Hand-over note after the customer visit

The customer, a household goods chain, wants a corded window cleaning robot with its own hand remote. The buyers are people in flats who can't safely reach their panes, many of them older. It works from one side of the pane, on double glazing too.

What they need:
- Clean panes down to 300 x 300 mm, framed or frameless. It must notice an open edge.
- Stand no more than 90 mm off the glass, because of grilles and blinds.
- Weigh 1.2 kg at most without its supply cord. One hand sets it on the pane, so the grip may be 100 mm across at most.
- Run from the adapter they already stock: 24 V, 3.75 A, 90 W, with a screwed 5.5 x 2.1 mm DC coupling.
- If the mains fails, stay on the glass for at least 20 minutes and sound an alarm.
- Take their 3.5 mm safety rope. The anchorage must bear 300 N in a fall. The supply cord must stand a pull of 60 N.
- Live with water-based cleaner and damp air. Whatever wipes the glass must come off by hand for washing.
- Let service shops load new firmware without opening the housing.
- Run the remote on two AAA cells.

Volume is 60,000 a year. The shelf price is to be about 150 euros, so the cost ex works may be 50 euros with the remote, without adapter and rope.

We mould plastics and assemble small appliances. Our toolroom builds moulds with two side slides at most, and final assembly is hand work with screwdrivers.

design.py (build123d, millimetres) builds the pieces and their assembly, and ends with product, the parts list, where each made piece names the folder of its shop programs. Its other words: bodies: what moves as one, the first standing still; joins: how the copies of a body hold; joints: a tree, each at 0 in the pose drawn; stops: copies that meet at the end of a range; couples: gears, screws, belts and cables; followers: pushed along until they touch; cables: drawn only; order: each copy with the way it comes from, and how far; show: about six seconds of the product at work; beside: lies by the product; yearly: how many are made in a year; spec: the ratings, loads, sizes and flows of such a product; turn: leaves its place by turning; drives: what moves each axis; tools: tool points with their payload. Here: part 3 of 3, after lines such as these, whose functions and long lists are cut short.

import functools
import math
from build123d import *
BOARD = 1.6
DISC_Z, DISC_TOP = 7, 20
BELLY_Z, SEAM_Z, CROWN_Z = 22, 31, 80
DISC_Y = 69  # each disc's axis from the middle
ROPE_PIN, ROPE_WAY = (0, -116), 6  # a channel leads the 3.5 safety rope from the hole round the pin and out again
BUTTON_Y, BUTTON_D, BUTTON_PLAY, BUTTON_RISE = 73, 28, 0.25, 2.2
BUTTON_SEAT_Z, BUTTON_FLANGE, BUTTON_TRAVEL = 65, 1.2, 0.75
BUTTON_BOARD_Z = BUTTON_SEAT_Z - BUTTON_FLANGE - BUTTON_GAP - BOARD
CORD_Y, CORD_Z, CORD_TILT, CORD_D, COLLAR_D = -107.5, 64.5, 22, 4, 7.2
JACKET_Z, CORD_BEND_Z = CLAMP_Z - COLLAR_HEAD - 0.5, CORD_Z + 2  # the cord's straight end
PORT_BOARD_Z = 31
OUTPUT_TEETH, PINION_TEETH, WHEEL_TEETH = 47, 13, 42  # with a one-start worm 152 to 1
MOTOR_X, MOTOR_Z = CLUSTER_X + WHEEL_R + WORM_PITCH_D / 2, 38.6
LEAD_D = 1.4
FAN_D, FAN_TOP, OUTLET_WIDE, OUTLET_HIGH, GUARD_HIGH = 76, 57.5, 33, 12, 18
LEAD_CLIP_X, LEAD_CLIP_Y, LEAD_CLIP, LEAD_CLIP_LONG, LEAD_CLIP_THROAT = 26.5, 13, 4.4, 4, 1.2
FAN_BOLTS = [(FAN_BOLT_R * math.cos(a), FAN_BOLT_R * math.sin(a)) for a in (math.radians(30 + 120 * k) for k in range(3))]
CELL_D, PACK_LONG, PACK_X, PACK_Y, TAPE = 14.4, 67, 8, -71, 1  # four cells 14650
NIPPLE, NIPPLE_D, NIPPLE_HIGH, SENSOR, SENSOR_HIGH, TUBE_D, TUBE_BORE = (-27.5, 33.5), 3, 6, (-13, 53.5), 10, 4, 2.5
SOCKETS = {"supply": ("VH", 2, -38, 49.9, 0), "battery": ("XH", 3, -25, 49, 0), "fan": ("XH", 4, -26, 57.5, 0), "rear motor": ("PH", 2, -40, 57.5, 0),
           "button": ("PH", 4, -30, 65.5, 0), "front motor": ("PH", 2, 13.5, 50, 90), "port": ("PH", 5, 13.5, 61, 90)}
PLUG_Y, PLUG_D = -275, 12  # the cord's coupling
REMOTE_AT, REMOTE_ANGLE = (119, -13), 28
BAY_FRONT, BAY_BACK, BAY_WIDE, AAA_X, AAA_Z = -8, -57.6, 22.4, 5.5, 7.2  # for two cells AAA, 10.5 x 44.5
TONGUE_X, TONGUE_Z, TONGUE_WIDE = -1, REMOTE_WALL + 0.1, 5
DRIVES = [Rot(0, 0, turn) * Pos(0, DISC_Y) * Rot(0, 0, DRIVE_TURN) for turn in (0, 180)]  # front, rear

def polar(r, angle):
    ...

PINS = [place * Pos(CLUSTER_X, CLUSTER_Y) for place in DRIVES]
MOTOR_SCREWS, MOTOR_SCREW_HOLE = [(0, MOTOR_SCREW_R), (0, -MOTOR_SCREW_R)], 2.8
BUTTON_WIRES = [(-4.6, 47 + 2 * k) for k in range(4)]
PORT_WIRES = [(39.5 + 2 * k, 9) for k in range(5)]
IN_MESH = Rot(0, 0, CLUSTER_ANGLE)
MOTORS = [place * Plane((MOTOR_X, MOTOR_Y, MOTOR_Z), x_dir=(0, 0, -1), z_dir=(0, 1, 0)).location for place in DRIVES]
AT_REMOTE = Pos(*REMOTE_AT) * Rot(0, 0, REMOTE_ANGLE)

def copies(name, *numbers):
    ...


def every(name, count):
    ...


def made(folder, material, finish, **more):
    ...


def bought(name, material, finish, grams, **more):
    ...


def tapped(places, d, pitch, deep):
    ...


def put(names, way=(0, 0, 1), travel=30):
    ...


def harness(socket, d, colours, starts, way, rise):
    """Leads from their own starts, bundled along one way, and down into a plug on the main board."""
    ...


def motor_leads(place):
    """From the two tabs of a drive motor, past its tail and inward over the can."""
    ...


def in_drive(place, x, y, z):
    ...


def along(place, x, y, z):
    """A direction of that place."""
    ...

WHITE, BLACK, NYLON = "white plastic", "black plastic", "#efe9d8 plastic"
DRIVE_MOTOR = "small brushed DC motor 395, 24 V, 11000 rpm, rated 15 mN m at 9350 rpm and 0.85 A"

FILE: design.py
FAN_MOTOR = "flat outer-rotor brushless motor for 10 to 26 V, 50 W, 25000 rpm, wound to keep 18500 rpm at 11 V, with ball bearings, knurled shaft, speed-regulating driver that draws 2.1 A at most, PWM input and speed pulse"
SWITCH = "sealed tactile switch 6 x 6 x 5 with a soft actuator, surface mount, 5 N, makes at 0.65 of 1.3 travel"
PLUGS = {"Supply": "supply", "Battery": "battery", "Fan": "fan", "Motor": "front motor", "Button": "button", "Port": "port"}
PLUG_COPIES = [(name, n) for name in PLUGS for n in ((1, 2) if name == "Motor" else (1,))]
ENDS = (("front", 1, 1), ("rear", 2, -1))
RATIO = WHEEL_TEETH * OUTPUT_TEETH / PINION_TEETH
GEARING = 0.47  # efficiency: 0.5 in the greased worm, at a friction of 0.08, and 0.94 in spur gears and bearings
PLUG_AMPS = {"VH": 10, "XH": 3, "PH": 2}
BELOW = (0, 0, -1)
ALONG_REMOTE = (*polar(1, math.radians(REMOTE_ANGLE + 90)), 0)

product = {
    "name": "Window cleaning robot",
    "yearly": 60000,
    "pieces": {
        "Upper shell": made("upper_shell", "ABS", WHITE),
        "Chassis": made("chassis", "ABS", WHITE),
        "Button": made("button", "ABS", "#c9cacc plastic"),
        "Light guide": made("light_guide", "PC", "#22dd33 plastic"),
        "Cord collar": made("cord_collar", "TPE", WHITE),
        "Cord clamp": made("cord_clamp", "ABS", WHITE),
        "Port cover": made("port_cover", "TPE", "grey plastic"),
        "Chamber cover": made("chamber_cover", "ABS", BLACK),
        "Chamber gasket": made("chamber_gasket", "foam", "dark grey foam"),
        "Fan housing": made("fan_housing", "ABS", BLACK),
        "Impeller": made("impeller", "PA6-GF30", "dark grey plastic"),
        "Impeller shroud": made("impeller_shroud", "PA6-GF30", "dark grey plastic"),
        "Motor plate": made("motor_plate", "galvanised steel DX51D", "zinc steel"),
        "Worm": made("worm", "brass C360", "brass"),
        "Cluster gear": made("cluster_gear", "acetal (POM)", WHITE),
        "Output gear": made("output_gear", "PA6", NYLON),
        "Output shaft": made("output_shaft", "stainless steel 303", "stainless steel"),
        "Disc": made("disc", "PC-ABS", "light grey plastic"),
        "Seal ring": made("seal_ring", "foam", "dark grey foam"),
        "Slip ring": made("slip_ring", "PET", WHITE),
        "Pad": made("pad", "fabric", "#858585 fabric"),
        "Pad backing": made("pad_backing", "felt", "light grey felt"),
        "Pad seal": made("pad_seal", "foam", "dark grey foam"),
        "Battery tape": made("battery_tape", "foam", "dark grey foam"),
        "Main board": made("main_board", "FR4", "green plastic"),  # varnished, with its sockets, buzzer and pressure sensor masked
        "Button board": made("button_board", "FR4", "green plastic"),
        "Port board": made("port_board", "FR4", "green plastic"),
        "Remote top": made("remote_top", "ABS", WHITE),
        "Remote bottom": made("remote_bottom", "ABS", WHITE),
        "Remote door": made("remote_door", "ABS", WHITE),
        "Keypad": made("keypad", "silicone", "#dcdcdc plastic"),
        "Remote board": made("remote_board", "FR4", "green plastic"),
        "Drive motor": bought(DRIVE_MOTOR, "steel", "zinc steel", 102, threads=tapped(MOTOR_SCREWS, 2.5, 0.45, -3)),
        "Drive motor shaft": bought(DRIVE_MOTOR, "steel", "steel", 0.6),
        "Fan motor": bought(FAN_MOTOR, "steel", "zinc steel", 48, threads=tapped(FAN_BOLTS, 2.5, 0.45, 4)),
        "Fan rotor": bought(FAN_MOTOR, "steel", "steel", 27),
        **{f"Bearing {ring} ring": {"bought": "BEARING 688", "finish": "stainless steel"} for ring in ("inner", "outer")},  # S688-2RS: its seals shut the gear room against the damp air
        **{f"Top bearing {ring} ring": {"bought": "BEARING 686"} for ring in ("inner", "outer")},
        **{f"Worm bearing {ring} ring": {"bought": "BEARING 684"} for ring in ("inner", "outer")},
        "Worm clip": {"bought": "DIN6799 3.2"},
        "Drive pin": {"bought": "ISO2338 3x20", "finish": "stainless steel"},
        "Pad elastic": bought("round elastic cord 2, closed to a ring of 80", "rubber", "grey rubber", 0.8),
        **{name: {"bought": "ISO2338 5x20", "finish": "stainless steel"} for name in ("Gear pin", "Rope pin")},
        "Cord end": bought("two-core cord 2 x 0.5, TPE jacket 4, 24 V 5 A", "TPE", WHITE, 0.4),
        "Battery pack": bought("lithium-ion battery pack 4S 14650, 14.8 V 1000 mAh, 2 A continuous, with protection board and thermistor", "steel", "#1560d0 plastic", 110),
        "Pressure sensor": bought("gauge pressure sensor XGZP6859A, 0 to -10 kPa, 3.3 V", "pa6", BLACK, 0.5),
        "Pressure tube": bought("silicone hose 2.5 x 4", "silicone", WHITE, 0.55, tube=TUBE_D),
        "Switch body": bought(SWITCH, "pa6", BLACK, 0.25),
        "Switch plunger": bought(SWITCH, "pom", "grey plastic", 0.03),
        "Cord coupling": bought("DC plug 5.5 x 2.1 with screw ring, 24 V 5 A, moulded on its cord", "PVC", WHITE, 6),
        **{f"{name} {part}": bought(f"JST {SOCKETS[key][0]} {kind}, {SOCKETS[key][1]} pins, {PLUG_AMPS[SOCKETS[key][0]]} A a pin", "pa6", NYLON, 0.3)
           for name, key in PLUGS.items() for part, kind in (("socket", "board header"), ("plug", "crimp housing"))},
        **{name: {"bought": "TAPPING 2.9x9.5"} for name in ("Shell screw", "Cover screw", "Main board screw")},
        **{name: {"bought": "TAPPING 2.2x6.5"} for name in ("Button board screw", "Clamp screw", "Port board screw", "Motor plate screw", "Remote screw")},
        "Fan housing screw": {"bought": "TAPPING 2.9x13"},
        "Motor screw": {"bought": "ISO7045 M2.5x4"},
        "Fan motor screw": {"bought": "ISO7045 M2.5x5"},
        "Hub screw": {"bought": "ISO7045 M4x8", "finish": "stainless steel"},
        "Hub washer": {"bought": "ISO7089 M4", "finish": "stainless steel"},
        "Door screw": bought("countersunk tapping screw ISO 7050 2.2 x 6.5", "steel", "zinc steel", 0.2, threads=[{"male": True, "d": 2.2, "pitch": -0.8, "from": [0, 0, -1.1], "to": [0, 0, -6.5]}]),
        "Cell": {"bought": "CELL AAA"},
        "Plus contact": bought("AAA battery contact with nub, board mount", "steel", "nickel", 0.16),
        "Minus contact": bought("AAA battery contact with conical spring, board mount", "spring steel", "nickel", 0.4),
    },
    # The discs take turns as the pivot, held to the glass by suction. Here the rear one is always the pivot, and the remote and the coupling count as part of it
    "bodies": {
        **{f"{end} disc": [f"{name}-{n}" for name in ("Pad", "Pad elastic", "Pad backing", "Pad seal", "Disc", "Hub screw", "Hub washer", "Output shaft", "Drive pin", "Output gear",
                                                           "Bearing inner ring", "Top bearing inner ring")]
           for end, n, _ in ENDS[::-1]},
        "body": [*(f"{name}-1" for name in ("Chassis", "Upper shell", "Light guide", "Button board", "Switch body", "Cord collar", "Cord end", "Cord clamp", "Port cover", "Port board", "Chamber gasket",
                                            "Rope pin", "Chamber cover", "Fan housing", "Fan motor", "Battery tape", "Battery pack", "Main board", "Pressure sensor", "Pressure tube")),
                 *(copy for name, count in (("Shell screw", 6), ("Button board screw", 2), ("Clamp screw", 2), ("Port board screw", 2), ("Drive motor", 2), ("Motor plate", 2), ("Motor screw", 4),
                                            ("Motor plate screw", 4), ("Gear pin", 2), ("Bearing outer ring", 2), ("Top bearing outer ring", 2), ("Worm bearing outer ring", 2), ("Seal ring", 2),
                                            ("Slip ring", 2), ("Cover screw", 8), ("Fan housing screw", 4), ("Fan motor screw", 3), ("Main board screw", 3)) for copy in every(name, count)),
                 *(f"{name} {part}-{n}" for name, n in PLUG_COPIES for part in ("socket", "plug"))],
        **{f"{end} cluster": copies("Cluster gear", n) for end, n, _ in ENDS},
        **{f"{end} rotor": [f"{name}-{n}" for name in ("Drive motor shaft", "Worm", "Worm bearing inner ring", "Worm clip")] for end, n, _ in ENDS},
        "fan": ["Fan rotor-1", "Impeller-1", "Impeller shroud-1"],
        "button": ["Button-1"],
        "plunger": ["Switch plunger-1"],
    },
    "joins": [
        *([f"{a}-{n}", f"{b}-{m or n}", how] for n in (1, 2) for a, b, m, how in (
            ("Worm", "Drive motor shaft", 0, "press"), ("Gear pin", "Chassis", 1, "press"), ("Gear pin", "Chamber cover", 1, "press"),
            ("Drive pin", "Output shaft", 0, "press"), ("Bearing outer ring", "Chassis", 1, "press"), ("Top bearing outer ring", "Chamber cover", 1, "press"),
            ("Bearing inner ring", "Output shaft", 0, "press"), ("Top bearing inner ring", "Output shaft", 0, "press"), ("Worm bearing inner ring", "Worm", 0, "press"),
            ("Seal ring", "Chassis", 1, "glue"), ("Slip ring", "Seal ring", 0, "glue"), ("Pad backing", "Pad", 0, "sew"), ("Pad seal", "Pad", 0, "glue"), ("Pad elastic", "Pad", 0, "sew"),
            ("Plus contact", "Remote board", 1, "solder"), ("Minus contact", "Remote board", 1, "solder"))),
        ["Rope pin-1", "Chassis-1", "press"], ["Cord collar-1", "Cord end-1", "overmould"],
        # The machine screws, which turn or shake, come with a dry patch of thread lock.
        *([f"Hub screw-{n}", f"Output shaft-{n}", "glue"] for n in (1, 2)),
        *([f"Motor screw-{n}", f"Drive motor-{(n + 1) // 2}", "glue"] for n in (1, 2, 3, 4)),
        *([f"Fan motor screw-{n}", "Fan motor-1", "glue"] for n in (1, 2, 3)),
        ["Impeller-1", "Fan rotor-1", "press"],  # on a straight knurl that stands 0.2 over the shaft; drawn plain
        ["Impeller shroud-1", "Impeller-1", "weld"],  # ultrasonic; the blades' shear joints are drawn as welded
        ["Keypad-1", "Remote board-1", "press"], ["Port cover-1", "Chassis-1", "snap"], ["Chamber gasket-1", "Chamber cover-1", "glue"],
        ["Battery tape-1", "Chamber cover-1", "glue"], ["Battery pack-1", "Battery tape-1", "glue"],
        ["Switch body-1", "Button board-1", "solder"], ["Pressure sensor-1", "Main board-1", "solder"],
        ["Pressure tube-1", "Pressure sensor-1", "press"], ["Pressure tube-1", "Chamber cover-1", "press"],
        *([f"{name} socket-{n}", "Main board-1", "solder"] for name, n in PLUG_COPIES),
        *([f"{name} plug-{n}", f"{name} socket-{n}", "press"] for name, n in PLUG_COPIES),  # held by their contacts and a friction lock
    ],
    "joints": [
        {"name": "rear disc", "type": "hinge", "on": "rear disc", "moves": "body", "at": [0, -DISC_Y, DISC_TOP], "axis": [0, 0, 1]},
        {"name": "front disc", "type": "hinge", "on": "body", "moves": "front disc", "at": [0, DISC_Y, DISC_TOP], "axis": [0, 0, 1]},
        {"name": "fan", "type": "hinge", "on": "body", "moves": "fan", "at": [0, 0, FAN_TOP], "axis": [0, 0, -1]},
        *({"name": f"{end} cluster", "type": "hinge", "on": "body", "moves": f"{end} cluster", "at": in_drive(PINS[n - 1], 0, 0, MOTOR_Z), "axis": [0, 0, 1]} for end, n, _ in ENDS),
        *({"name": f"{end} rotor", "type": "hinge", "on": "body", "moves": f"{end} rotor", "at": in_drive(MOTORS[n - 1], 0, 0, 0), "axis": along(MOTORS[n - 1], 0, 0, 1)} for end, n, _ in ENDS),
        {"name": "button", "type": "slide", "on": "body", "moves": "button", "at": [0, BUTTON_Y, BUTTON_SEAT_Z], "axis": [0, 0, -1], "range": [0, BUTTON_TRAVEL]},
        {"name": "switch", "type": "slide", "on": "body", "moves": "plunger", "at": [0, BUTTON_Y, BUTTON_SEAT_Z], "axis": [0, 0, -1], "range": [0, BUTTON_TRAVEL]},
    ],
    "stops": [{"joint": "button", "at": 0, "between": ["Button-1", "Upper shell-1"]}, {"joint": "button", "at": BUTTON_TRAVEL, "between": ["Button-1", "Button board-1"]}],
    "followers": [{"joint": "switch", "between": ["Switch plunger-1", "Button-1"], "toward": -1}],
    "couples": [
        *({"follows": f"{end} cluster", "drive": f"{end} disc", "ratio": -way * OUTPUT_TEETH / PINION_TEETH, "between": [f"Cluster gear-{n}", f"Output gear-{n}"]} for end, n, way in ENDS),
        *({"follows": f"{end} rotor", "drive": f"{end} cluster", "ratio": -WHEEL_TEETH, "between": [f"Worm-{n}", f"Cluster gear-{n}"]} for end, n, _ in ENDS),
    ],
    # A drive motor gives 15 mN m continuously, at 62 rpm of the disc, and 22 mN m at its bridge's limit of 1.2 A. On upright glass the weight asks 0.75 N m at most of the pivot
    # and a scrubbing pad 0.75 to 1.2 N m, each for half of the time, and the seal 0.04 N m: 0.8 to 1.04 N m r.m.s. At 1.2 N m the spur teeth bear 16 MPa, and the disc's hexagon 9 MPa.
    # The controller sets the suction, 2600 to 3800 Pa, by the motors' current; a pad too wet to hold 0.75 N m at full suction is reported, and the robot stays where it is.
    # The fan's exhaust cools the motors, which lie in the open under the shell. At rest the worms hold.
    "drives": [
        *({"joint": f"{end} disc", "by": [f"Drive motor-{n}", f"Drive motor shaft-{n}"], "rated": round(0.015 * RATIO * GEARING, 2), "peak": round(0.022 * RATIO * GEARING, 2), "speed": round(9350 * 6 / RATIO)} for end, n, _ in ENDS),
        {"joint": "fan", "by": ["Fan motor-1", "Fan rotor-1"], "rated": 0.015, "peak": 0.025, "speed": 150000},
    ],
    "tools": [{"on": "Pad-1", "at": [0, DISC_Y, 0], "payload_kg": 0.02}],  # it carries only the water in its pad

    # Rails: 24 V 3.75 A from the adapter by cord, coupling and supply plug, fused at 5 A: fan 2.1 A, scrubbing disc 1.2 A at its limit, pivot 0.4 A (1.2 A at a third of full duty), logic 0.04 A.
    #   14.8 V from the pack by the battery plug (plus, thermistor, minus), for the fan alone: it holds at 18500 rpm and 2200 Pa on 22 W, 1.65 A, and 20 minutes take 55% of the charge.
    #   A gauge chip on the main board measures the pack's charge; below 0.61 Ah the controller refuses to start, and after a mains failure it keeps the discs at rest.
    #   The adapter feeds the motor rail through a transistor that is on from 19 V, the pack through a diode; another transistor cuts the pack off when the robot is off. A step-down converter gives 3.3 V 0.2 A for the logic.
    #   A CN3704 charges at 0.29 A to 16.8 V within 1%, with pre-charge, cut-off and the pack's thermistor; it rests while the discs turn.
    # Fan motor: own driver, 2.1 A at most (its peak torque is for starting), fan plug (rail, ground, PWM, speed pulse). Drive motors: a DRV8870 bridge each, limited to 1.2 A and measured by a shunt, motor plugs.
    # Button and its two lamps: button plug. Update socket and status lamps: port plug. Gyroscope, pressure sensor, buzzer and radio sit on the main board.
    # Button and remote stop the drives through the controller; the fan runs on. There are no brakes or encoders: the worms lock, and the gyroscope measures the swing.
    "cables": [
        # The cord is drawn short, and the adapter and the safety rope are left out
        {"d": CORD_D, "finish": WHITE, "through": [["body", [0, CORD_Y, CORD_BEND_Z], [0, 0, 1]], ["body", [0, CORD_Y - 14, CORD_BEND_Z + 13], [0, -1, 0]],
                                                   ["body", [0, -160, 72], [0, -1, -0.3]], ["rear disc", [0, PLUG_Y, PLUG_D / 2], [0, -1, 0]]]},
        *harness("supply", 1.5, ("black", "red"), [[(0, CORD_Y + y, JACKET_Z), (0, CORD_Y + y, 45.6), (-14, CORD_Y + y, 45.6)] for y in (0.8, -0.8)],
                 [(-30, -100, 54), (-30, -60, 66), (-LEAD_CLIP_X, -25, FAN_TOP + 3.1), (-LEAD_CLIP_X, 20, FAN_TOP + 3.1), (-34, 30, 66), (-36, 38, 69.7)], 69.7),
        *harness("battery", 1.3, ("black", "white", "red"), [[(x, PACK_Y + 2 * CELL_D - 0.5, 52.7), (x, -35, 52.7), (x, -31, FAN_TOP + 2.2)] for x in (25, 26.5, 28)],
                 [(LEAD_CLIP_X, -20, FAN_TOP + 2.2), (LEAD_CLIP_X, 22, FAN_TOP + 2.2), (17, 28, 59.2), (-14, 29, 59.2), (-22, 39, 63.2)], 63.2),
        *harness("fan", 1.2, ("yellow", "blue", "black", "red"), [[(x, 16.5, FAN_TOP + 3.4), (x, 23.5, FAN_TOP + 3.4)] for x in (-6.5, -5.1, -3.7, -2.3)],
                 [(-13, 32, 66), (-20, 46, 66)], 66),
        *harness("front motor", LEAD_D, ("red", "black"), motor_leads(MOTORS[0]), [(28, 36, 55), (22, 44, 62)], 62),
        *harness("rear motor", LEAD_D, ("red", "black"), motor_leads(MOTORS[1]), [(-29, -32, 55), (-LEAD_CLIP_X, -24, FAN_TOP + 1.2), (-LEAD_CLIP_X, 22, FAN_TOP + 1.2), (-38, 33, 58), (-44.6, 42, 60), (-45.4, 50.5, 62)], 62),
        *harness("button", 0.9, ("white",) * 4, [[(x, y, BUTTON_BOARD_Z), (x, y, 54 + k), (x, 62, 54 + k)] for k, (x, y) in enumerate(BUTTON_WIRES)],
                 [(-8, 72, 55), (-12, 93, 57), (-34, 89, 60), (-36, 77, 62)], 62),  # the loop lets the shell lift off before it is unplugged
        *harness("port", 0.9, ("white",) * 5, [[(x, y, PORT_BOARD_Z + BOARD), (x, y, 36)] for x, y in PORT_WIRES], [(42, 16, 42.5), (41.5, 24, 50), (34, 26, 58), (22, 42, 59), (21, 58, 62)], 62),
    ],
    "order": [
        put(["Chassis-1"]),
        put([*every("Gear pin", 2), "Rope pin-1"]),
        *({"group": f"shaft {n}", "steps": [put([f"Output shaft-{n}"]), put([f"Bearing outer ring-{n}", f"Bearing inner ring-{n}"]), put([f"Drive pin-{n}"], along(DRIVES[n - 1] * IN_MESH, 1, 0, 0)),
                                            put([f"Output gear-{n}"]), put([f"Top bearing outer ring-{n}", f"Top bearing inner ring-{n}"])]} for n in (1, 2)),
        put(["@shaft 1"], travel=40), put(["@shaft 2"], travel=40),
        *({"group": f"motor {n}", "steps": [put([f"Drive motor-{n}", f"Drive motor shaft-{n}"]), put([f"Motor plate-{n}"], ahead), put(copies("Motor screw", 2 * n - 1, 2 * n), ahead),
                                            put([f"Worm-{n}"], ahead), put([f"Worm bearing outer ring-{n}", f"Worm bearing inner ring-{n}"], ahead), put([f"Worm clip-{n}"], travel=10)]}
          for n in (1, 2) for ahead in [along(MOTORS[n - 1], 0, 0, 1)]),
        put(["@motor 1"]), put(["@motor 2"]), put(every("Motor plate screw", 4)),
        put(every("Cluster gear", 2)),
        put(["Port board-1"]), put(every("Port board screw", 2)),
        {"group": "cover", "steps": [put(["Chamber cover-1"]), put(["Chamber gasket-1"], BELOW)]},
        put(["@cover"]), put(every("Cover screw", 8)),
        {"group": "impeller", "steps": [put(["Impeller shroud-1"]), put(["Impeller-1"])]},
        {"group": "fan", "steps": [put(["Fan housing-1"]), put(["Fan motor-1", "Fan rotor-1"]), put(every("Fan motor screw", 3), BELOW), put(["@impeller"], BELOW)]},
        put(["@fan"]), put(every("Fan housing screw", 4)),
        {"group": "main board", "steps": [put(["Main board-1"]), put(["Pressure sensor-1", *(f"{name} socket-{n}" for name, n in PLUG_COPIES)])]},
        put(["@main board"]), put(every("Main board screw", 3)), put(["Pressure tube-1"]),
        put(["Battery tape-1"]), put(["Battery pack-1"]),
        {"group": "button board", "steps": [put(["Button board-1"]), put(["Switch body-1", "Switch plunger-1"])]},
        # The cord goes in from outside, with its two crimped contacts first; they are pushed into the supply plug's housing once it is clamped. Its coupling stays outside.
        {"group": "cord", "steps": [put(["Cord end-1"]), put(["Cord collar-1"])]},
        {"group": "shell", "steps": [put(["Upper shell-1"]), put(["@cord"]), {"put": ["Cord clamp-1"], "path": [[0, 9, 0], [0, 0, -40]]}, put(["Button-1", "Light guide-1"], BELOW, 50),
                                     put(["@button board"], BELOW, 50), put(every("Button board screw", 2) + every("Clamp screw", 2), BELOW, 45)]},
        put(["Cord coupling-1"]), put([f"{name} plug-{n}" for name, n in PLUG_COPIES]),
        put(["@shell"], travel=60), put(every("Shell screw", 6), BELOW), put(["Port cover-1"], BELOW),
        put(every("Seal ring", 2), BELOW), put(every("Slip ring", 2), BELOW), put(every("Disc", 2), BELOW), put(every("Hub washer", 2), BELOW), put(every("Hub screw", 2), BELOW),
        *({"group": f"pad {n}", "steps": [put([f"Pad-{n}"]), put([f"Pad seal-{n}"]), put([f"Pad backing-{n}"]), put([f"Pad elastic-{n}"])]} for n in (1, 2)),
        put(["@pad 1"], BELOW), put(["@pad 2"], BELOW),
        {"group": "remote board", "steps": [put(["Remote board-1"]), put(every("Plus contact", 2) + every("Minus contact", 2), BELOW)]},
        {"group": "remote", "steps": [put(["Remote top-1"]), put(["Keypad-1"], BELOW), put(["@remote board"], BELOW), put(["Remote bottom-1"], BELOW), put(every("Remote screw", 3), BELOW),
                                      put(every("Cell", 2), BELOW),
                                      {"put": ["Remote door-1"], "turn": {"at": list((AT_REMOTE * Pos(0, BAY_FRONT, TONGUE_Z)).position), "axis": [*polar(1, math.radians(REMOTE_ANGLE)), 0], "angle": 15},
                                       "path": [[-3 * ALONG_REMOTE[0], -3 * ALONG_REMOTE[1], -0.8], [0, 0, -20]]},
                                      put(["Door screw-1"], BELOW)]},
        put(["@remote"]),
    ],
    "show": [
        {"move": {"button": BUTTON_TRAVEL}, "seconds": 0.3},
        {"move": {"button": 0, "fan": 360}, "light": True, "seconds": 0.5},
        {"move": {"rear disc": 40, "front disc": 360, "fan": 1800}, "seconds": 1.6},
        {"move": {"rear disc": -15, "front disc": -90, "fan": 3600}, "seconds": 2},
        {"move": {"rear disc": 25, "front disc": 270, "fan": 5040}, "seconds": 1.5},
        {"move": {"rear disc": 0, "front disc": 0, "fan": 6120}, "seconds": 1.1},
    ],
    "beside": ["Remote bottom-1"],
    # 1090 g for the robot, and an estimated 50 g for the remote with its cells. The robot alone is 275 x 138; the remote and the cord's coupling lie beside it.
    "spec": {"grams": 1140, "size": [None, None, CROWN_Z], "volts": 24, "watts": 90, "run_hours": 0.33,
             "flows": [{"of": "air", "in": [12, DISC_Y + 21, DISC_Z + 2], "out": [38, 0, 62]}],
             # A fall onto the rope, a pull on the cord, a hand on the crown, and a drive at its limit.
             "loads": [{"on": "Rope pin-1", "newtons": 300, "way": [0, -1, 0], "at": [*ROPE_PIN, SEAM_Z]}, {"on": "Cord collar-1", "newtons": 60, "way": [0, 0, 1]},
                       {"on": "Upper shell-1", "newtons": 100, "way": [0, 0, -1], "at": [0, 0, CROWN_Z]}, {"joint": "front disc", "newton_metres": 1.6}]},
}
